We want our own NEMA 17 stepper motor. The buyers build desktop 3D printers, small pumps and lab stages, and they need something that turns 1.8° per pulse and stays put without a position sensor. Plan on 500,000 a year. It has to drop into their brackets: no more than 42.3 mm square, a 22 mm pilot standing 2 mm high, and four M3 threads on a 31 mm square that take a screw at least 4.5 mm deep. The shaft is 5 mm round and stands 24 mm out from the face. Behind the face they have 38 mm. On one side only, the connector may stick out up to 12 mm. Keep it under 280 g, because some of these ride on a moving carriage.

It should hold at least 0.2 N·m. Their drivers run from 24 V and regulate the current, up to 1.5 A a phase. The cable ends in a six-way PH plug at 2 mm pitch, phase A on pins 1 and 4, phase B on 3 and 6. A belt pulls sideways on the shaft with 25 N, 20 mm out from the face, and a coupling can push it inwards with 8 N. It may stand holding at full current for hours in a 45 °C enclosure, and nobody will ever service it.

We're a motor factory with our own tool room. One house rule stands: no more than 5.6 A/mm² in a winding that is cooled only by still air.

**Design reasoning**

**Two hundred steps inside 42 mm**

The bracket fixes the outside and the shaft, so the freedom lies in the magnetic circuit and the way the motor holds together. 1.8° is 200 steps a turn. A simple permanent-magnet rotor with two phases would need 100 poles round its rim. On a 23 mm rotor that is 0.72 mm a pole, too fine to magnetise well. A toothed rotor without a magnet could step as finely, but it has no hold with the current off and makes less torque for its copper.

I choose the hybrid: one axially magnetised ring between two steel cores of 50 teeth. The cores are set half a tooth apart, 3.6°. The stator has eight poles of six teeth. Poles 45° apart are 6.25 tooth pitches apart, so each is a quarter pitch out of line with the next. Four quarter-pitch moves make one tooth: 360 / 50 / 4 = 1.8°.

The stator's bore is 23 mm and the rotor 22.86 mm, a gap of 0.07 mm. I estimate that each extra 0.01 mm costs about 7% of the torque, so the gap is worth grinding for. The bore is held to H5 and the rotor to h5, which puts the widest gap at 0.079 mm.

**Where the steel and copper go**

A housing round the stator would eat the magnetic path. With slots 38.2 mm across flats in a 42.2 mm frame, the yoke is 2.0 mm thick at the flats. It carries half the flux of a 3.8 mm pole neck, so it needs about 1.9 mm. At its small index notch a sheet is down to 1.6 mm, and the neighbouring sheets, turned half round, help to carry the flux there. A 1.5 mm sleeve has no place there. The stack itself is therefore the middle of the body, clamped between two caps.

The stack is 48 sheets of 0.35 mm electrical steel, 16.8 mm long. I could use all 38 mm of body length for more torque, but each millimetre of stator, rotor and copper adds about 9.5 g. Five more would take the motor from 250 g to about 297 g, over the limit. I stop at 33 mm, where the torque I estimate is already above 0.2 N·m.

The house rule sets the wire. At 1.33 A a phase, 0.55 mm wire has 0.238 mm² and runs at 5.6 A/mm². Wire of 0.3 mm would allow more turns but run at 19 A/mm². Each pole gets 33 turns, 44 ampere-turns. That is 7.8 mm² of copper in 15.8 mm² of room, just under half, which a needle winder can fill. The needle is 0.9 mm wide, so the slot mouths are 1.3 mm and a 1.0 mm lane stays open between neighbouring coils.

A phase has 132 turns of about 61 mm, or 8.1 m of wire, which gives 0.6 Ω. Both phases on lose 2 × 1.33² × 0.6 = 2.1 W. The price is that 0.8 V already drives full current, so the motor must never see a plain voltage supply. The buyers' drivers regulate current, so I accept that.

Two moulded nylon insulators line the slots from either end. At their thickest the liners are 0.83 mm. A closed wall stands between the coils and each cap.

**Keeping 0.07 mm open under a belt**

Plain bushes need running clearance, which comes straight out of the gap. I use two shielded 625 ball bearings, greased for life, with centres 23.7 mm apart. The belt acts 24.55 mm ahead of the front one. That bearing carries 25 × (24.55 + 23.7) / 23.7 = 51 N and the rear one 26 N, light work for a size with a static rating of about 380 N. Bending at the front bearing is 614 N·mm, or 50 MPa in a 5 mm shaft.

The shaft is 303 stainless because it must not be magnetic. It passes through the magnet with 0.15 mm to spare, and ordinary steel would short the ring.

Each cap has four corner lugs, turned to 50 mm over the stack's ground corners. The bearing seat is turned in the same chucking, so seat and register agree. I estimate that fits, bearing play and belt pull together take about 0.06 of the 0.07 mm if all are at their worst. That is tight, and every motor gets a rubbing check.

A wave washer behind the rear bearing takes out the end play with 15 N, more than the 8 N push. If a harder push overcomes it, the rotor moves 0.6 mm at most before it meets the rear cap's hub, and the washer returns it.

**One set of holes for two jobs**

The bracket's four threads sit where tie screws want to be. Separate holes would cut further into the yoke, so the tie screws come from the rear and share the threads. An M3 × 25 reaches 2.9 mm into the 8 mm front cap and leaves 5.1 mm for the bracket's screw. The short engagement is a compromise: stripping tests on cast caps must set the tightening torque before release. An adhesive patch keeps the screws from working loose.

**Getting the current in**

A socket on the back would add about 6 mm and break the 38 mm limit. Instead a small board stands out of one side, on two cheeks of the rear insulator. Its socket hangs beside the stack, and a hood on the rear cap covers the pins and backs the board.

**How the pieces are made**

At 500,000 a year dedicated tools are justified throughout.
- **Stator and rotor sheets** are stamped and interlocked in the die. The teeth are about 0.57 mm wide, 1.6 sheet thicknesses.
- **Caps** are die-cast A380 aluminium, painted, then turned where they locate. That asks for draft and about 0.4 mm of stock. Their sides stay as cast and may come out 0.3 mm over size. At the stack's 42.2 mm, and with 0.05 mm of paint, the widest caps would measure 42.55 mm and foul the bracket. I make them 41.8 mm wide, so the widest measure 42.15 mm.
- **Insulators and spacers** are injection moulded, with 0.5° of draft on the slot liners.
- **Magnet** is pressed, sintered, ground and plated neodymium.
- **Shaft** is turned from bar, knurled under each core and ground.

The connector board is etched and routed from 1.6 mm FR4. Bearings, wave washer, tie screws and socket are bought.

**Order of assembly**

1. Push the insulators into the stack, wind both phases pole by pole in turn, and varnish.
2. Stake the board on its pegs and solder the four coil ends.
3. Press the first core on the shaft, bond the magnet, and press on the second core, held half a tooth round by pins. Grind the teeth between the shaft's centres.
4. Add spacers and bearings.
5. Slide the rotor in from the front and fit the front cap, then the washer and the rear cap.
6. Tighten the screws crosswise, check for rubbing, magnetise and test.

Magnetising last keeps steel dust off the rotor during assembly.

**Check against the brief**

- Frame: met, 42.2 mm at the widest and 42.25 mm with paint. That leaves 0.05 mm, enough for stamped sheets but less than the castings may vary, so both caps are narrower than the stack, 42.15 mm at most with paint. Their width, and how centrally they are turned, are to be tested on first samples.
- Pilot, hole square and shaft: met, 22 × 2 mm, 31 mm, and 5 mm standing out 24 mm.
- Screw depth: met at nominal sizes, 5.1 mm to the tie screw against 4.5. A tie screw 0.42 mm long and a stack 0.15 mm thin leave 4.53, before the caps' own tolerances, so the order must cap the screws at 25 mm.
- Body length: met, 33 mm of 38 with the screw heads sunk.
- Connector side: met; the board's edge reaches furthest and stands out 8.4 mm of 12.
- Mass: met, 250 g of 280.
- Step: met, 1.8° by tooth count.
- Supply and plug: 1.33 A a phase suits the drivers. The tracks from the four pads to pins 1 and 4 (A) and 3 and 6 (B) aren't shown yet, and must be checked on the board's layout.
- Current density: met at 5.6 A/mm² with the driver set to 1.33 A, with nothing to spare. At the drivers' full 1.5 A it would be 6.3, over the rule. Whether the buyers will set 1.33 A is still to be asked; if not, the wire must be 0.59 mm, with 29 turns a pole so that it still fits the slots.
- Belt pull: met for strength, 50 MPa in the shaft against about 120 in fatigue (240 for 303, halved under the pressed bearing ring); clearance at the worst fits is to be tested.
- End push of 8 N: carried. With nominal parts the rotor stays put. Stack and core thickness alone may drop the preload to about 6 N, and then it shifts about 0.1 mm. Spacers, magnet and bearing widths can take more, so the whole chain has to be summed, and a shim put behind the washer where under 8 N is left.
- Holding torque: to be tested. I estimate 0.24 N·m, and 0.22 with the widest gap and a warm magnet.
- Hours of holding at 45 °C: to be tested. I expect about 20 K rise on a metal bracket.
- No service: the bearings are shielded and greased for life; how long they last is to be tested.

Detent torque may come out near 17 mN·m, on the high side for smooth small moves. That and torque at speed need measuring on first samples.

design.py (build123d, millimetres) builds the pieces and their assembly, and ends with product, the parts list, where each made piece names the folder of its shop programs. Its other words: bodies: what moves as one, the first standing still; joins: how the copies of a body hold; joints: a tree, each at 0 in the pose drawn; flexible: thin and springy; order: each copy with the way it comes from, and how far; show: about six seconds of the product at work; set: formed after fitting; along: threaded on before the wire is fixed; part_of: the larger machine; in_place: wound, tied or threaded where it sits; yearly: how many are made in a year; spec: the ratings, loads, sizes and flows of such a product; harnesses: wires and cables with their ends, holds and runs, cut to length; tolerances: datums, sizes and fits that matter, by piece.

FILE: design.py
"""NEMA 17 two-phase hybrid stepper motor: 1.8 degrees a step, 1.33 A, 0.22 N m."""
import math

from build123d import *


# NEMA 17 mounting face and shaft
FRAME = 42.2
HOLE_SQUARE = 31
THREAD, THREAD_PITCH, THREAD_MOUTH = 3, 0.5, 3.7
PILOT_D, PILOT_H = 22, 2
SHAFT_D, SHAFT_OUT = 5, 24

# Caps: z = 0 is the seat on the stack, +z points away from it
FRONT_T, REAR_T = 8, 8.2
CAP_CORNER_D, CAP_CORNER_R, REAR_EDGE_R = 54, 2, 0.8
CAP_INSET = 0.2  # on each side, so that the widest casting stays inside 42.3 with its paint
REGISTER_D = 50
LUG_H, LUG_GAP, LUG_R = 2.3, 28.6, 1.2
RECESS_D, RECESS_DEPTH, LAND_D = 33, 0.5, 24
SHAFT_HOLE_D = 7.2
LEAD_IN, EDGE_BREAK = 0.3, 0.2
STOCK, DRAFT_OUT, DRAFT_IN, CAST_R = 0.4, 1.5, 3, 0.8
CAVITY_AF, CAVITY_DIAGONAL, FRONT_CAVITY, REAR_CAVITY = 39.3, 38.9, 5.5, 6.7  # the flats clear the insulators' gate marks
HUB_D, RELIEF_D, RELIEF_DEPTH = 19.6, 12.7, 0.6
TIE_HOLE_D, HEAD_HOLE_D, HEAD_DEPTH, BOSS_D, BOSS_Z = 3.4, 6, 2.9, 8, 4.3
NOTCH_W, HOOD_W, HOOD_X, HOOD_LIP, BOARD_PLAY = 20.2, 24, 28, 1.5, 0.2

# Stator
SHEET, STATOR_SHEETS = 0.35, 48
STACK = SHEET * STATOR_SHEETS
STACK_CORNER_R, SEAM_DEPTH = 4, 0.1
MARK_W, MARK_DEPTH, MARK_R, MARK_Y = 1.2, 0.4, 0.2, 5.4
POLES, POLE_TEETH = 8, 6
BORE_D, SHOE_AF, YOKE_AF, NECK_W, MOUTH_W, SLOT_R = 23, 25, 38.2, 3.8, 1.3, 1.4
GROOVE_W, GROOVE_DEPTH = 0.87, 0.5

# Insulators and windings
LINER_PLAY, LINER_DRAFT, LINER_L = 0.02, 0.5, 8.3  # a push fit at the root
LINER_T = 0.83
SPOOL_R, FLANGE_H = 0.5, 3.9
VOLTS, AMPS, OHMS = 24, 1.33, 0.6  # the chopper driver's supply; current and resistance of a phase
TURNS, WIRE_D, ENAMEL_D = 33, 0.55, 0.59
NEEDLE_LANE = 1  # left between two coils for a needle 0.9 wide
HEAD_BUILD, HEAD_R, SHOULDER_R = 3.6, 1.5, 5.5  # a coil's head has the section of its side
INNER_LANE, LANE_PITCH, LINK_LIFT = 14.7, 1, 0.4  # where links and ends lie side by side on the rear heads
LINED = LINER_PLAY + LINER_T
LINER_R = SLOT_R - LINED
COIL_IN, COIL_OUT, COIL_TOP = SHOE_AF / 2 + LINED, YOKE_AF / 2 - LINED, LINER_T + HEAD_BUILD
COIL_W, OUTER_LANE = COIL_OUT - COIL_IN, INNER_LANE + 2 * LANE_PITCH
EYE_W = NECK_W + 2 * LINED
POLE_PITCH = 360 / POLES
FIRST_POLES = {"A": 5, "B": 4}  # each phase starts beside the board and takes every other pole

# Rotor
ROTOR_TEETH, CORE_SHEETS, AIR_GAP = 50, 22, 0.07
MAGNET_D, MAGNET_BORE, MAGNET_T = 22, 5.5, 1.3  # grade N42H
CORE_SEAT_D, SEAT_LEAD, SHAFT_L = 5.2, 0.6, 55.5  # the cores' bores have the seat's size
KNURL_D, KNURL_L = 5.24, 4  # a straight knurl under each core, over its crests
INDEX_D, INDEX_CIRCLE = 2, 12  # holes for the pins of the press
END_FLOAT = 0.6  # how far a push on the shaft moves the rotor before it meets the rear hub
BEARING_SEAT_D = 5.006  # 5 k5 for the 625 bearings
SPACER_D, SPACER_BORE, SPACER_T = 8, 5.3, 1
TIP_CHAMFER = 0.4
CENTRE_D, CENTRE_PILOT_D, CENTRE_DEPTH = 2.65, 1.25, 2.8  # DIN 332 A 1.25, depth
TOOTH_PITCH = 360 / ROTOR_TEETH
ROTOR_D, CORE_T = BORE_D - 2 * AIR_GAP, SHEET * CORE_SHEETS
ROTOR_L = 2 * CORE_T + MAGNET_T
ROTOR_INSET = (STACK - ROTOR_L) / 2
CORE_SEAT_Z = SHAFT_OUT + FRONT_T + ROTOR_INSET
SEAT_END = CORE_SEAT_Z + ROTOR_L
KNURLS = [CORE_SEAT_Z + CORE_T / 2, SEAT_END - CORE_T / 2]
REAR_HUB_Z = END_FLOAT - ROTOR_INSET

# Bought parts
BEARING_D, BEARING_W, INNER_RING_D, SHIELD_BORE, BALL_D, BALL_CIRCLE = 16, 5, 8.5, 9.1, 2.8, 10.5  # 625 bearing
WASHER_D, WASHER_BORE, WASHER_T, WASHER_H, WAVES = 15.8, 10, 0.25, 1.1, 2  # 1.9 high when free; 15 N as fitted, 27 N with the rotor on the rear hub
SCREW_L, SCREW_HEAD_D, SCREW_HEAD_H = 25, 5.6, 2.4  # ISO 7045 M3
BEARING_Z = SPACER_T - ROTOR_INSET
FRONT_FLOOR, REAR_FLOOR = BEARING_Z + BEARING_W, BEARING_Z + BEARING_W + WASHER_H
BEARING_SEAT_Z = SHAFT_OUT + FRONT_T - FRONT_FLOOR

# Joint board with a six-way PH socket, on the -x side
BOARD_T, BOARD_Z, BOARD_IN, BOARD_OUT, BOARD_W = 1.6, 2.2, 19.2, 29.5, 19.4  # the socket's uncut tails end 1.1 short of the hood
CHEEK_T, CHEEK_Y, CHEEK_OUT, FOOT_H = 1.6, 7.9, 26, 3
PEG_XS, PEG_D, PEG_HOLE_D, PEG_HEAD_D, PEG_HEAD_H = (20.9, 24.8), 1.4, 1.5, 2.2, 0.6
SOCKET_X, PAD_X = 23.8, 20.7
PADS = {"A+": ("J2", -4.5), "B+": ("J3", -1.5), "B-": ("J4", 1.5), "A-": ("J5", 4.5)}
PEGS = [(-x, y) for x in PEG_XS for y in (CHEEK_Y, -CHEEK_Y)]

BASE = (Align.CENTER, Align.CENTER, Align.MIN)


def tan(degrees):
    return math.tan(math.radians(degrees))


def octagon(across_flats, corner_r=0):
    with BuildSketch() as sketch:
        RegularPolygon(across_flats / 2, POLES, major_radius=False, rotation=180 / POLES)
        if corner_r:
            fillet(sketch.vertices(), corner_r)
    return sketch.sketch


def frame_outline(corner_d, corner_r, inset=0):
    with BuildSketch() as sketch:
        Rectangle(FRAME - 2 * inset, FRAME - 2 * inset)
        Circle(corner_d / 2 - inset, mode=Mode.INTERSECT)
        fillet(sketch.vertices(), corner_r - inset)
    return sketch.sketch


def tie_holes():
    return GridLocations(HOLE_SQUARE, HOLE_SQUARE, 2, 2)


def turned(*points):
    with BuildPart() as part:
        with BuildSketch(Plane.XZ):
            Polygon(*points, align=None)
        revolve(axis=Axis.Z)
    return part.part


def cap_lugs():
    """Four corner lugs, as cast. They reach over the stack and centre the cap on it."""
    with BuildPart() as lugs:
        with BuildSketch(Plane.XY.offset(-STOCK)):
            add(frame_outline(CAP_CORNER_D, CAP_CORNER_R, CAP_INSET))
        extrude(amount=STOCK - LUG_H, taper=DRAFT_IN)
        with Locations((0, 0, -LUG_H)):
            add(cone(REGISTER_D - 1.5 * STOCK, LUG_H, DRAFT_IN), mode=Mode.SUBTRACT)
        for side in (Plane.XZ, Plane.YZ):
            with BuildSketch(side) as profile:
                Polygon((LUG_GAP / 2 - LUG_H * tan(DRAFT_IN), 0), (LUG_GAP / 2, -LUG_H), (FRAME, -LUG_H), (FRAME, 0), align=None)
                fillet(profile.vertices().group_by(Axis.Y)[0].sort_by(Axis.X)[0], LUG_R)
                mirror(about=Plane.YZ)
            extrude(amount=FRAME, both=True, mode=Mode.INTERSECT)
    return lugs.part


def cone(d, height, draft):
    """A drafted boss or core pin, d across at z = 0."""
    with BuildPart() as part:
        Cone(d / 2, d / 2 - height * tan(draft), height, align=BASE)
    return part.part


def cap_hollow(depth, hub, floor, top):
    """What the core leaves open: the room for the coils round the hub, the bearing pocket and the shaft hole."""
    with BuildPart() as hollow:
        with BuildSketch(Plane.XY.offset(-STOCK)) as mouth:
            Rectangle(CAVITY_AF, CAVITY_AF)
            Rectangle(CAVITY_DIAGONAL, CAVITY_DIAGONAL, rotation=POLE_PITCH, mode=Mode.INTERSECT)
            fillet(mouth.vertices(), 2 * CAST_R)
        extrude(amount=depth + STOCK, taper=DRAFT_IN)
        with Locations((0, 0, hub - STOCK)):
            add(cone(HUB_D, top, -DRAFT_IN), mode=Mode.SUBTRACT)
        fillet(hollow.edges().group_by(Axis.Z)[-1], CAST_R)
        pocket = Pos(0, 0, -STOCK) * cone(BEARING_D - STOCK, floor, DRAFT_IN)
        add(pocket.fillet(CAST_R, pocket.edges().group_by(Axis.Z)[-1]))
        add(cone(SHAFT_HOLE_D + 2 * top * tan(DRAFT_IN), top, DRAFT_IN))
    return hollow.part


def cap_seats(hub, floor):
    """Turned in one chucking: the register in the lugs, the seat on the stack, the hub's end and the 625 bearing seat."""
    register, seat, clear = REGISTER_D / 2, BEARING_D / 2, HUB_D / 2 + 1
    return turned((0, -LUG_H), (register + LEAD_IN, -LUG_H), (register, LEAD_IN - LUG_H), (register, 0), (clear, 0), (clear, hub),
                  (seat + LEAD_IN, hub), (seat, hub + LEAD_IN), (seat, floor), (0, floor))


def front_cap_outside():
    face, floor, top = FRONT_T + STOCK, FRONT_T - RECESS_DEPTH, FRONT_T + PILOT_H
    lean, pilot = (STOCK + RECESS_DEPTH) * tan(15), PILOT_D / 2 + STOCK
    with BuildPart() as cap:
        with BuildSketch(Plane.XY.offset(-STOCK)):
            add(frame_outline(CAP_CORNER_D, CAP_CORNER_R, CAP_INSET))
        extrude(amount=face + STOCK, taper=DRAFT_OUT)
        add(turned((LAND_D / 2 + lean / 2, floor), (RECESS_D / 2 - lean / 2, floor), (RECESS_D / 2 + lean / 2, face), (LAND_D / 2 - lean / 2, face)), mode=Mode.SUBTRACT)
        add(turned((0, face), (pilot, face), (pilot - (top - face) * tan(DRAFT_IN), top), (0, top)))
    return cap.part


def front_cap_casting():
    with BuildPart() as cap:
        add(front_cap_outside())
        add(cap_lugs())
        add(cap_hollow(FRONT_CAVITY, BEARING_Z, FRONT_FLOOR, FRONT_T + PILOT_H), mode=Mode.SUBTRACT)
        add(cone(RELIEF_D, FRONT_FLOOR + RELIEF_DEPTH, DRAFT_IN), mode=Mode.SUBTRACT)  # clears the inner ring
    return cap.part


def make_front_cap():
    """NEMA 17 face: pilot 22 x 2, four M3 on 31 square. Face and pilot are turned bright after painting, and their edges broken."""
    pilot, top = PILOT_D / 2, FRONT_T + PILOT_H
    with BuildPart() as cap:
        add(front_cap_casting())
        add(cap_seats(BEARING_Z, FRONT_FLOOR), mode=Mode.SUBTRACT)
        add(turned((pilot, FRONT_T), (FRAME, FRONT_T), (FRAME, top), (pilot - EDGE_BREAK, top), (pilot, top - EDGE_BREAK)), mode=Mode.SUBTRACT)
        face = cap.faces().filter_by(Plane.XY).filter_by_position(Axis.Z, FRONT_T - EDGE_BREAK, FRONT_T + EDGE_BREAK).sort_by(SortBy.AREA)[-1]
        chamfer(face.edges(), EDGE_BREAK)
        with Locations((0, 0, FRONT_T)), tie_holes():
            CounterSinkHole(THREAD / 2, THREAD_MOUTH / 2, counter_sink_angle=90)
    return cap.part


def rear_cap_outside():
    with BuildPart() as cap:
        with BuildSketch(Plane.XY.offset(-STOCK)):
            add(frame_outline(CAP_CORNER_D, CAP_CORNER_R, CAP_INSET))
        extrude(amount=REAR_T + STOCK, taper=DRAFT_OUT)
        with BuildSketch(Plane.XY.offset(-STOCK)):  # hood over the socket's pins
            RectangleRounded(HOOD_X, HOOD_W, 2 * CAST_R, align=(Align.MAX, Align.CENTER))
        extrude(amount=REAR_T + STOCK, taper=DRAFT_IN)
        fillet(cap.edges().group_by(Axis.Z)[-1], REAR_EDGE_R)
        with Locations((0, 0, REAR_T - HEAD_DEPTH)), tie_holes():
            add(cone(HEAD_HOLE_D, HEAD_DEPTH, -DRAFT_IN), mode=Mode.SUBTRACT)
        with Locations((0, 0, -STOCK)), tie_holes():
            add(cone(TIE_HOLE_D, REAR_T, -DRAFT_OUT), mode=Mode.SUBTRACT)
    return cap.part


def rear_cap_casting():
    with BuildPart() as cap:
        add(rear_cap_outside())
        add(cap_lugs())
        add(cap_hollow(REAR_CAVITY, REAR_HUB_Z, REAR_FLOOR, REAR_T), mode=Mode.SUBTRACT)
        for reach, depth in ((HOOD_X - HOOD_LIP, REAR_CAVITY), (HOOD_X + HOOD_LIP, BOARD_Z + BOARD_T + BOARD_PLAY)):  # room for the pins; the lip that backs the board
            with BuildPart(mode=Mode.SUBTRACT) as notch:
                with BuildSketch(Plane.XY.offset(-STOCK)), Locations((-COIL_IN, 0)):
                    Rectangle(reach - COIL_IN, NOTCH_W, align=(Align.MAX, Align.CENTER))
                extrude(amount=depth + STOCK, taper=DRAFT_IN)
                if depth == REAR_CAVITY:
                    fillet(notch.edges().group_by(Axis.Z)[-1], CAST_R)
        with BuildPart():  # under the screw heads
            boss = cone(BOSS_D, HEAD_DEPTH, -DRAFT_IN)
            with Locations((0, 0, BOSS_Z)), tie_holes():
                add(boss.fillet(CAST_R, boss.edges().group_by(Axis.Z)[0]))
            add(rear_cap_outside(), mode=Mode.INTERSECT)
    return cap.part


def make_rear_cap():
    with BuildPart() as cap:
        add(rear_cap_casting())
        add(cap_seats(REAR_HUB_Z, REAR_FLOOR), mode=Mode.SUBTRACT)
    return cap.part


def slots(inset, corner_r):
    """The eight winding slots, drawn in from the steel by inset."""
    with BuildSketch() as sketch:
        add(octagon(YOKE_AF - 2 * inset))
        add(octagon(SHOE_AF + 2 * inset), mode=Mode.SUBTRACT)
        with PolarLocations(YOKE_AF / 2, POLES):
            Rectangle(YOKE_AF / 2, NECK_W + 2 * inset, mode=Mode.SUBTRACT)
        fillet(sketch.vertices(), corner_r)
    return sketch.sketch


def mouths(inset):
    """The winding needle's ways from the bore into the slots, widened by inset on each side."""
    with BuildSketch() as sketch, PolarLocations(COIL_OUT, POLES, POLE_PITCH / 2):
        Rectangle(COIL_OUT - BORE_D / 4, MOUTH_W + 2 * inset, align=(Align.MAX, Align.CENTER))
    return sketch.sketch


def make_stator(stock=0):
    outline = frame_outline(REGISTER_D + 2 * stock, STACK_CORNER_R)
    with BuildPart() as stator:
        with BuildSketch():
            add(outline)
            add(slots(0, SLOT_R), mode=Mode.SUBTRACT)
            add(mouths(0), mode=Mode.SUBTRACT)
            Circle(BORE_D / 2 - stock, mode=Mode.SUBTRACT)
            with PolarLocations(0, POLES), PolarLocations(BORE_D / 2, POLE_TEETH - 1, -(POLE_TEETH - 2) * TOOTH_PITCH / 2, (POLE_TEETH - 1) * TOOTH_PITCH):
                SlotOverall(2 * GROOVE_DEPTH, GROOVE_W, mode=Mode.SUBTRACT)
            with tie_holes():
                Circle(TIE_HOLE_D / 2, mode=Mode.SUBTRACT)
        extrude(amount=STACK)
        with BuildSketch(*[Plane.XY.offset(n * SHEET) for n in range(1, STATOR_SHEETS - 1, 2)]):
            Circle(FRAME)
            add(frame_outline(REGISTER_D, STACK_CORNER_R, SEAM_DEPTH), mode=Mode.SUBTRACT)
        extrude(amount=SHEET, mode=Mode.SUBTRACT)
        # Every sheet has one index notch, and every other sheet is turned half round
        with BuildSketch(*[Plane.XY.offset(n * SHEET).rotated((0, 0, 180 * n)) for n in range(STATOR_SHEETS)]), Locations((FRAME / 2, -MARK_Y)):
            RectangleRounded(2 * MARK_DEPTH, MARK_W, MARK_R)
        extrude(amount=SHEET, mode=Mode.SUBTRACT)
    return stator.part


def liner():
    """Lines one slot to the middle of the stack, and is open at the slot's mouth."""
    def first(sketch):
        return sketch.faces().sort_by_distance(by_pole(0.5, COIL_OUT, 0, 0))[0]

    with BuildPart() as part:
        extrude(first(slots(LINER_PLAY, LINER_R + LINER_T)), LINER_L, (0, 0, -1), taper=LINER_DRAFT)
        extrude(first(slots(LINED, LINER_R)), LINER_L, (0, 0, -1), taper=-LINER_DRAFT, mode=Mode.SUBTRACT)
        extrude(first(mouths(LINER_PLAY)), LINER_L, (0, 0, -1), taper=-LINER_DRAFT, mode=Mode.SUBTRACT)
    return part.part


def make_front_insulator():
    with BuildPart() as insulator:
        with PolarLocations(0, POLES):
            add(liner())
        for start in (COIL_IN - LINER_T, COIL_OUT):  # a flange on each pole shoe, and a closed wall between the coils and the cap
            with BuildSketch():
                add(octagon(2 * (start + LINER_T), LINER_R + LINER_T))
                add(octagon(2 * start, LINER_R), mode=Mode.SUBTRACT)
                add(mouths(LINER_PLAY), mode=Mode.SUBTRACT)
            extrude(amount=FLANGE_H, taper=LINER_DRAFT)
        with BuildPart(mode=Mode.PRIVATE) as spool:  # over the end of a pole
            Box(COIL_W + LINER_T, EYE_W, LINER_T, align=BASE)
            fillet(spool.edges().filter_by(Axis.X).group_by(Axis.Z)[-1], SPOOL_R)
        with PolarLocations(COIL_IN + COIL_W / 2, POLES):
            add(spool.part)
    return insulator.part


def make_rear_insulator(staked=True):
    """Two cheeks flank the socket and carry the board on four pegs. They sit on the stack's face, and their feet bear on its side."""
    wall, side, outward = COIL_OUT + LINER_T / 2, FRAME / 2 + LINER_PLAY, (Align.MAX, Align.CENTER)
    with BuildPart() as insulator:
        add(make_front_insulator())
        with BuildSketch(), Locations((-wall, 0)):  # shelf
            Rectangle(side - wall, 2 * CHEEK_Y, align=outward)
        extrude(amount=LINER_T)
        for start, height in ((wall, BOARD_Z), (side, -FOOT_H)):
            with BuildSketch(), Locations((-start, CHEEK_Y), (-start, -CHEEK_Y)):
                Rectangle(CHEEK_OUT - start, CHEEK_T, align=outward)
            extrude(amount=height, taper=LINER_DRAFT)
        with Locations((0, 0, BOARD_Z)), Locations(*PEGS):
            Cylinder(PEG_D / 2, BOARD_T + (0 if staked else PEG_HEAD_H * (PEG_HEAD_D / PEG_D) ** 2), align=BASE)
            if staked:
                with Locations((0, 0, BOARD_T)):
                    Cylinder(PEG_HEAD_D / 2, PEG_HEAD_H, align=BASE)
    return insulator.part


def by_pole(pole, out, side, z):
    """A point out along a pole and to its side. Half numbers are the slots."""
    return (Rot(0, 0, POLE_PITCH * pole) * Pos(out, side, z)).position


def coil():
    """The room that the turns fill, just under half of it with copper. Its sides take the slots up to the needle's lanes."""
    with BuildPart() as turns:
        with BuildSketch(Plane(origin=(COIL_IN, 0, -STACK / 2), x_dir=(0, 1, 0), z_dir=(1, 0, 0))) as outline:
            RectangleRounded(EYE_W + 2 * (SPOOL_R + SHOULDER_R), STACK + 2 * COIL_TOP, SHOULDER_R)
        extrude(amount=COIL_W)
        fillet(turns.faces().filter_by(Axis.X).edges(), HEAD_R)
        with BuildSketch(outline.workplanes[0]):
            RectangleRounded(EYE_W, STACK + 2 * LINER_T, SPOOL_R)
        extrude(amount=COIL_W, mode=Mode.SUBTRACT)
        fillet([edge for flank in turns.faces().filter_by(Axis.X) for edge in flank.inner_wires()[0].edges()], LINER_R)
        with BuildSketch(), Locations((NEEDLE_LANE / 2 / math.sin(math.pi / POLES), 0)):  # the pole's share of its two slots
            Polygon((0, 0), (FRAME, -FRAME * tan(POLE_PITCH / 2)), (FRAME, FRAME * tan(POLE_PITCH / 2)), align=None)
        extrude(amount=2 * STACK, both=True, mode=Mode.INTERSECT)
    return turns.part


def link():
    """The wire leaves a coil's top layer, passes over the other phase's head, and drops onto the next pole beside the wall."""
    lanes = [INNER_LANE + LANE_PITCH * n for n in (0, 0.5, 1.5, 2)]
    sides = [EYE_W / 2, -lanes[1] * tan(POLE_PITCH / 2), lanes[2] * tan(POLE_PITCH / 2), -EYE_W / 2]
    sunk, over = COIL_TOP - ENAMEL_D, COIL_TOP + LINK_LIFT
    with BuildPart() as strand:
        with BuildLine() as path:
            FilletPolyline(*map(by_pole, (0, 1, 1, 2), lanes, sides, (sunk, over, over, sunk)), radius=3 * ENAMEL_D)
        with BuildSketch(path.line ^ 0):
            Circle(ENAMEL_D / 2)
        sweep()
    return strand.part


def make_phase_winding():
    """Four coils and three links of one uncut wire; z = 0 is the stack's rear face. The current goes down the - side of poles 0 and 4
    and down the + side of poles 2 and 6, so that each coil has the opposite sense to the one before."""
    with BuildPart() as winding:
        with PolarLocations(0, POLES // 2):
            add(coil())
        with PolarLocations(0, POLES // 2 - 1, angular_range=360 - 2 * POLE_PITCH):
            add(link())
    return winding.part


def make_joint_board():
    with BuildPart() as board:
        with BuildSketch():
            with Locations((-BOARD_IN, 0)):
                Rectangle(BOARD_OUT - BOARD_IN, BOARD_W, align=(Align.MAX, Align.CENTER))
            with Locations(*PEGS):
                Circle(PEG_HOLE_D / 2, mode=Mode.SUBTRACT)
        extrude(amount=BOARD_T)
    return board.part


def make_rotor_core(stock=0):
    """The magnet makes one core north and the other south. Pins of the press in the index holes set them half a tooth apart."""
    with BuildPart() as core:
        with BuildSketch():
            Circle(ROTOR_D / 2 + stock)
            Circle(CORE_SEAT_D / 2, mode=Mode.SUBTRACT)
            with PolarLocations(ROTOR_D / 2, ROTOR_TEETH):
                SlotOverall(2 * GROOVE_DEPTH, GROOVE_W, mode=Mode.SUBTRACT)
            with PolarLocations(INDEX_CIRCLE / 2, 2):
                Circle(INDEX_D / 2, mode=Mode.SUBTRACT)
        extrude(amount=CORE_T)
    return core.part


def ring(d, bore, height):
    with BuildPart() as part:
        Cylinder(d / 2, height, align=BASE)
        Hole(bore / 2)
    return part.part


def make_magnet():
    return ring(MAGNET_D, MAGNET_BORE, MAGNET_T)


def make_spacer():
    return ring(SPACER_D, SPACER_BORE, SPACER_T)


def make_shaft():
    """z = 0 is the tip. Each core goes on from its own end and is pressed onto its own knurl."""
    with BuildPart() as shaft:
        Cylinder(SHAFT_D / 2, SHAFT_L, align=BASE)
        with Locations((0, 0, BEARING_SEAT_Z)):
            Cylinder(BEARING_SEAT_D / 2, SHAFT_L - BEARING_SEAT_Z, align=BASE)
        ends = shaft.edges().filter_by(GeomType.CIRCLE).sort_by(Axis.Z)
        chamfer([ends[0], ends[-1]], TIP_CHAMFER)
        add(turned((0, CORE_SEAT_Z - SEAT_LEAD), (BEARING_SEAT_D / 2, CORE_SEAT_Z - SEAT_LEAD), (CORE_SEAT_D / 2, CORE_SEAT_Z), (CORE_SEAT_D / 2, SEAT_END),
                   (BEARING_SEAT_D / 2, SEAT_END + SEAT_LEAD), (0, SEAT_END + SEAT_LEAD)))
        with Locations(*[(0, 0, z) for z in KNURLS]):  # the knurls are drawn plain
            Cylinder(KNURL_D / 2, KNURL_L)
        for end in (-Plane.XY, Plane.XY.offset(SHAFT_L)):
            with Locations(end):
                CounterSinkHole(CENTRE_PILOT_D / 2, CENTRE_D / 2, CENTRE_DEPTH, counter_sink_angle=60)
    return shaft.part


def make_inner_ring():
    with BuildPart() as inner:
        add(ring(INNER_RING_D, SHAFT_D, BEARING_W))
        with Locations((0, 0, BEARING_W / 2)):  # raceway
            Torus(BALL_CIRCLE / 2, BALL_D / 2 + 0.02, mode=Mode.SUBTRACT)
    return inner.part


def make_outer_ring():
    with BuildPart() as outer:
        add(ring(BEARING_D, SHIELD_BORE, BEARING_W))
        chamfer(outer.edges().filter_by(GeomType.CIRCLE).group_by(SortBy.RADIUS)[-1], LEAD_IN)
        with Locations((0, 0, BEARING_W / 2)):  # the row of balls
            Torus(BALL_CIRCLE / 2, BALL_D / 2)
    return outer.part


def make_wave_washer():
    wave, angles = (WASHER_H - WASHER_T) / 2, [math.radians(a) for a in range(0, 360, 10)]
    rims = [Edge.make_spline([(d / 2 * math.cos(a), d / 2 * math.sin(a), wave + wave * math.cos(WAVES * a)) for a in angles], periodic=True) for d in (WASHER_BORE, WASHER_D)]
    with BuildPart() as washer:
        extrude(Face.make_surface_from_curves(*rims), amount=WASHER_T, dir=(0, 0, 1))
    return washer.part


def make_tie_screw():
    with BuildPart() as screw:
        Cylinder(SCREW_HEAD_D / 2, SCREW_HEAD_H, align=BASE)
        fillet(screw.edges().sort_by(Axis.Z)[-1], SCREW_HEAD_H / 2)
        with Locations((0, 0, -SCREW_L)):
            Cylinder(THREAD / 2, SCREW_L, align=BASE)
        with BuildSketch(Plane.XY.offset(SCREW_HEAD_H)):  # cross recess
            Rectangle(THREAD, 0.8)
            Rectangle(0.8, THREAD)
        extrude(amount=-1.6, mode=Mode.SUBTRACT)
    return screw.part


AXIS_Z = FRAME / 2
FRONT = Pos(0, FRONT_T, AXIS_Z) * Rot(90, 0, 0)  # on the stack's front face, z toward the tip
REAR = Pos(0, FRONT_T + STACK, AXIS_Z) * Rot(-90, 0, 0)  # on the stack's rear face, z rearward

if __name__ == "__main__":
    winding, core, spacer, inner, outer, screw = make_phase_winding(), make_rotor_core(), make_spacer(), make_inner_ring(), make_outer_ring(), make_tie_screw()
    assembly = Compound(children=[
        REAR * Pos(0, 0, -STACK) * make_stator(),  # Stator-1
        FRONT * make_front_cap(),  # Front cap-1
        REAR * make_rear_cap(),  # Rear cap-1
        FRONT * make_front_insulator(),  # Front insulator-1
        REAR * make_rear_insulator(),  # Rear insulator-1
        *[REAR * Rot(0, 0, POLE_PITCH * pole) * winding for pole in FIRST_POLES.values()],  # Phase winding
        REAR * Pos(0, 0, BOARD_Z + BOARD_T) * Rot(180, 0, 0) * make_joint_board(),  # Joint board-1
        REAR * Pos(0, 0, -STACK - FRONT_T - SHAFT_OUT) * make_shaft(),  # Shaft-1
        FRONT * Pos(0, 0, -ROTOR_INSET - CORE_T) * core,  # Rotor core-1
        REAR * Pos(0, 0, -ROTOR_INSET - CORE_T) * Rot(0, 0, TOOTH_PITCH / 2) * core,  # Rotor core-2
        REAR * Pos(0, 0, -(STACK + MAGNET_T) / 2) * make_magnet(),  # Magnet-1
        *[end * Pos(0, 0, -ROTOR_INSET) * spacer for end in (FRONT, REAR)],  # Spacer
        *[end * Pos(0, 0, BEARING_Z) * inner for end in (FRONT, REAR)],  # Bearing inner ring
        *[end * Pos(0, 0, BEARING_Z) * outer for end in (FRONT, REAR)],  # Bearing outer ring
        REAR * Pos(0, 0, BEARING_Z + BEARING_W) * make_wave_washer(),  # Wave washer-1
        *[REAR * Pos(0, 0, REAR_T - HEAD_DEPTH) * place * screw for place in tie_holes()],  # Tie screw, thread lock
    ])


def on_pole(pole, out, side, z):
    """A point behind a pole of the stator, in the product's frame."""
    return (REAR * Pos(by_pole(pole, out, side, z))).position


def coil_end(net, pole, lane, side, outward, way):
    """The wire rises from the head of a phase's first or last coil."""
    at = on_pole(pole, lane, side, COIL_TOP)
    return {"on": WINDINGS[net[0]], "by": "lead", "at": at, "out": on_pole(pole, lane + outward, side + way, COIL_TOP + 1) - at}


def lead(name, net, coil_head, length, *way, **holds):
    board = {"board": "Joint board-1", "ref": PADS[net][0], "out": on_pole(0, 2, 0, 1) - on_pole(0, 0, 0, 0)}
    return {"name": name, "after": "Joint board-1", "ends": {"coil": coil_head, "board": board}, "holds": holds, "runs": [["coil", length, *way, "board"]],
            "wires": [[net, "coil.1", "board.1", "0.25 mm2 enamel orange", AMPS]]}


def tie_positions(z, zone):
    return [{"at": [*place.position][:2] + [z], "position": zone} for place in tie_holes()]


def cap_tolerances(floor, *more):
    register = [REGISTER_D / 2 / math.sqrt(2), REGISTER_D / 2 / math.sqrt(2), -LUG_H / 2]
    return {"general": "ISO 2768-mK", "datums": [[0, (FRAME + CAVITY_AF) / 4, 0], register],
            "features": [{"at": register, "size": "H6"}, {"at": [BEARING_D / 2, 0, BEARING_Z + BEARING_W / 2], "size": "H6", "position": 0.025, "ra": 0.8},
                         {"at": [(BEARING_D + RELIEF_D) / 4, 0, floor], "place": 0.025}, *more]}


def thickness(r, height, band, *more):
    return {"datums": [[0, r, 0]], "features": [{"at": [0, r, height], "place": band}, *more]}


WINDINGS = {phase: f"Phase winding-{n}" for n, phase in enumerate(FIRST_POLES, 1)}
FORE, AFT = [0, -1, 0], [0, 1, 0]
BLACK = "#3a3a3c paint"
LENGTH = FRONT_T + STACK + REAR_T

product = {
    "name": "NEMA 17 hybrid stepper motor",
    "yearly": 500000,
    "part_of": "3D printer",
    "pieces": {
        "Stator": {"folder": "stator", "material": "electrical steel M270-35A", "finish": BLACK},
        "Front cap": {"folder": "front_cap", "material": "aluminium A380", "finish": BLACK},  # the turned face and the pilot's rim stay bright
        "Rear cap": {"folder": "rear_cap", "material": "aluminium A380", "finish": BLACK},
        "Front insulator": {"folder": "front_insulator", "material": "PA6 V0", "finish": "white plastic"},
        "Rear insulator": {"folder": "rear_insulator", "material": "PA6 V0", "finish": "white plastic", "set": True},
        "Phase winding": {"folder": "phase_winding", "material": "copper winding", "finish": "copper"},
        "Joint board": {"folder": "joint_board", "material": "FR4", "finish": "green plastic"},
        "Shaft": {"folder": "shaft", "material": "stainless steel 303", "finish": "stainless steel"},
        "Rotor core": {"folder": "rotor_core", "material": "electrical steel M270-35A", "finish": "bright steel"},
        "Magnet": {"folder": "magnet", "material": "magnet NdFeB", "finish": "nickel"},
        "Spacer": {"folder": "spacer", "material": "PBT-GF30 V0", "finish": "white plastic"},
        "Bearing inner ring": {"bought": "BEARING 625"},
        "Bearing outer ring": {"bought": "BEARING 625"},  # with the balls and both shields
        "Wave washer": {"bought": "wave spring washer for bearing 625, 15.8 x 10 x 0.25, 2 waves, 15 N", "material": "spring steel", "finish": "bright steel", "grams": 0.23, "flexible": True},
        "Tie screw, thread lock": {"bought": f"ISO7045 M3x{SCREW_L}"},  # ordered with an adhesive patch on the last 4 mm, DIN 267-27
    },
    "bodies": {"stator": ["Stator-1"],  # the outer rings slide in the caps: a push over 15 N moves the rotor by END_FLOAT at most
               "rotor": ["Shaft-1", "Rotor core-1", "Rotor core-2", "Magnet-1", "Spacer-1", "Spacer-2", "Bearing inner ring-1", "Bearing inner ring-2"]},
    "joins": [*[[f"{piece}-{n}", "Shaft-1", "press"] for piece in ("Rotor core", "Bearing inner ring") for n in (1, 2)],
              ["Magnet-1", "Rotor core-1", "glue"], ["Magnet-1", "Rotor core-2", "glue"],
              *[[phase, f"{end} insulator-1", "glue"] for phase in WINDINGS.values() for end in ("Front", "Rear")],  # wound tight and varnished
              ["Rear insulator-1", "Joint board-1", "stake"]],
    "joints": [{"name": "shaft", "type": "hinge", "on": "stator", "moves": "rotor", "at": [0, 0, AXIS_Z], "axis": AFT}],
    "order": [
        {"put": ["Stator-1"]},
        {"put": ["Front insulator-1"], "from": FORE, "travel": 15},
        {"put": ["Rear insulator-1"], "from": AFT, "travel": 15},
        *[{"put": [phase], "in_place": "wound"} for phase in WINDINGS.values()],  # wound together, pole by pole in turn
        {"put": ["Joint board-1"], "from": AFT, "travel": 10},
        {"group": "rotor", "steps": [
            {"put": ["Shaft-1"]},
            {"put": ["Rotor core-1"], "from": FORE, "travel": 45},
            {"put": ["Magnet-1"], "from": AFT, "travel": 25},
            {"put": ["Rotor core-2"], "from": AFT, "travel": 20},  # then the teeth of both cores are ground between the shaft's centres
            {"put": ["Spacer-1"], "from": FORE, "travel": 40},
            {"put": ["Spacer-2"], "from": AFT, "travel": 12},
            {"put": ["Bearing inner ring-1", "Bearing outer ring-1"], "from": FORE, "travel": 40},
            {"put": ["Bearing inner ring-2", "Bearing outer ring-2"], "from": AFT, "travel": 12}]},
        {"put": ["@rotor"], "from": FORE, "travel": 35},
        {"put": ["Front cap-1"], "from": FORE, "travel": 40},
        {"put": ["Wave washer-1"], "from": AFT, "travel": 10},
        {"put": ["Rear cap-1"], "from": AFT, "travel": 15},
        {"put": [f"Tie screw, thread lock-{n}" for n in (1, 2, 3, 4)], "from": AFT, "travel": 32}],
    "harnesses": [  # the phases' own ends, soldered through the board: A runs over poles 5, 7, 1, 3 and B over 4, 6, 0, 2
        lead("A start", "A+", coil_end("A+", 5, OUTER_LANE, -2, 0.5, -2), 10),
        lead("A finish", "A-", coil_end("A-", 3, OUTER_LANE, 2, 0.5, 2), 10),
        lead("B start", "B+", coil_end("B+", 4, INNER_LANE, 0.5, 2, 0.5), 6),
        lead("B finish", "B-", coil_end("B-", 2, INNER_LANE, 2, -1, 3), 10, "dab", 14,
             dab={"by": "glue", "on": WINDINGS["A"], "at": on_pole(3, INNER_LANE, 0, COIL_TOP + 0.6), "along": on_pole(3, 0, 1, 0) - on_pole(3, 0, 0, 0)})],
    "show": [{"move": {"shaft": 90}, "seconds": 1}, {"move": {"shaft": 180}, "seconds": 1}, {"move": {"shaft": 720}, "seconds": 2, "steady": True}, {"move": {"shaft": 0}, "seconds": 2}],
    "tolerances": {
        "Front cap": cap_tolerances(FRONT_FLOOR, {"at": [PILOT_D / 2, 0, FRONT_T + PILOT_H / 2], "size": "h8", "position": 0.06},
                                    {"at": [0, (FRAME + RECESS_D) / 4, FRONT_T], "place": 0.05}, *tie_positions(FRONT_T / 2, 0.1)),
        "Rear cap": cap_tolerances(REAR_FLOOR, {"at": [(BEARING_D + HUB_D) / 4, 0, REAR_HUB_Z], "place": 0.025}, *tie_positions(BOSS_Z / 2, 0.2)),
        "Stator": thickness((FRAME + YOKE_AF) / 4, STACK, 0.15, {"at": [0, 0, STACK / 2], "d": BORE_D, "size": "H5", "position": 0.01},
                            {"at": [0, 0, SHEET / 2], "d": REGISTER_D, "size": "h6"}, *tie_positions(STACK / 2, 0.1)),
        "Rotor core": thickness(INDEX_CIRCLE / 2, CORE_T, 0.15, {"at": [0, 0, CORE_T / 2], "d": CORE_SEAT_D, "size": [-0.01, 0.03]},
                                {"at": [0, 0, CORE_T / 2], "d": ROTOR_D, "size": "h5", "position": 0.01}),  # to the shaft's bearing seats, on the pressed rotor
        "Magnet": thickness(INDEX_CIRCLE / 2, MAGNET_T, 0.02),
        "Spacer": thickness((SPACER_D + SPACER_BORE) / 4, SPACER_T, 0.05),
        "Shaft": {"features": [{"at": [SHAFT_D / 2, 0, SHAFT_OUT / 2], "size": "h6", "ra": 0.4}, *[{"at": [KNURL_D / 2, 0, z], "size": [0, 0.04]} for z in KNURLS],
                               {"at": [BEARING_SEAT_D / 2, 0, SHAFT_L - BEARING_W / 2], "size": "h5"}]}},  # the front bearing seat has the same band
    "spec": {"size": [None, LENGTH + SHAFT_OUT, FRAME], "grams": 250, "volts": VOLTS, "watts": round(2 * AMPS ** 2 * OHMS, 1), "rpm": 1000, "celsius": [-20, 50],  # watts: holding, both phases on
             "mates": [["Front cap-1", "NEMA 17 motor"]],
             "loads": [{"on": "Shaft-1", "newtons": 28, "way": [0, 0, -1], "at": [0, -20, AXIS_Z]},
                       {"on": "Shaft-1", "newtons": 10, "way": AFT, "at": [0, -SHAFT_OUT, AXIS_Z]},
                       {"joint": "shaft", "newton_metres": 0.22}]},
}
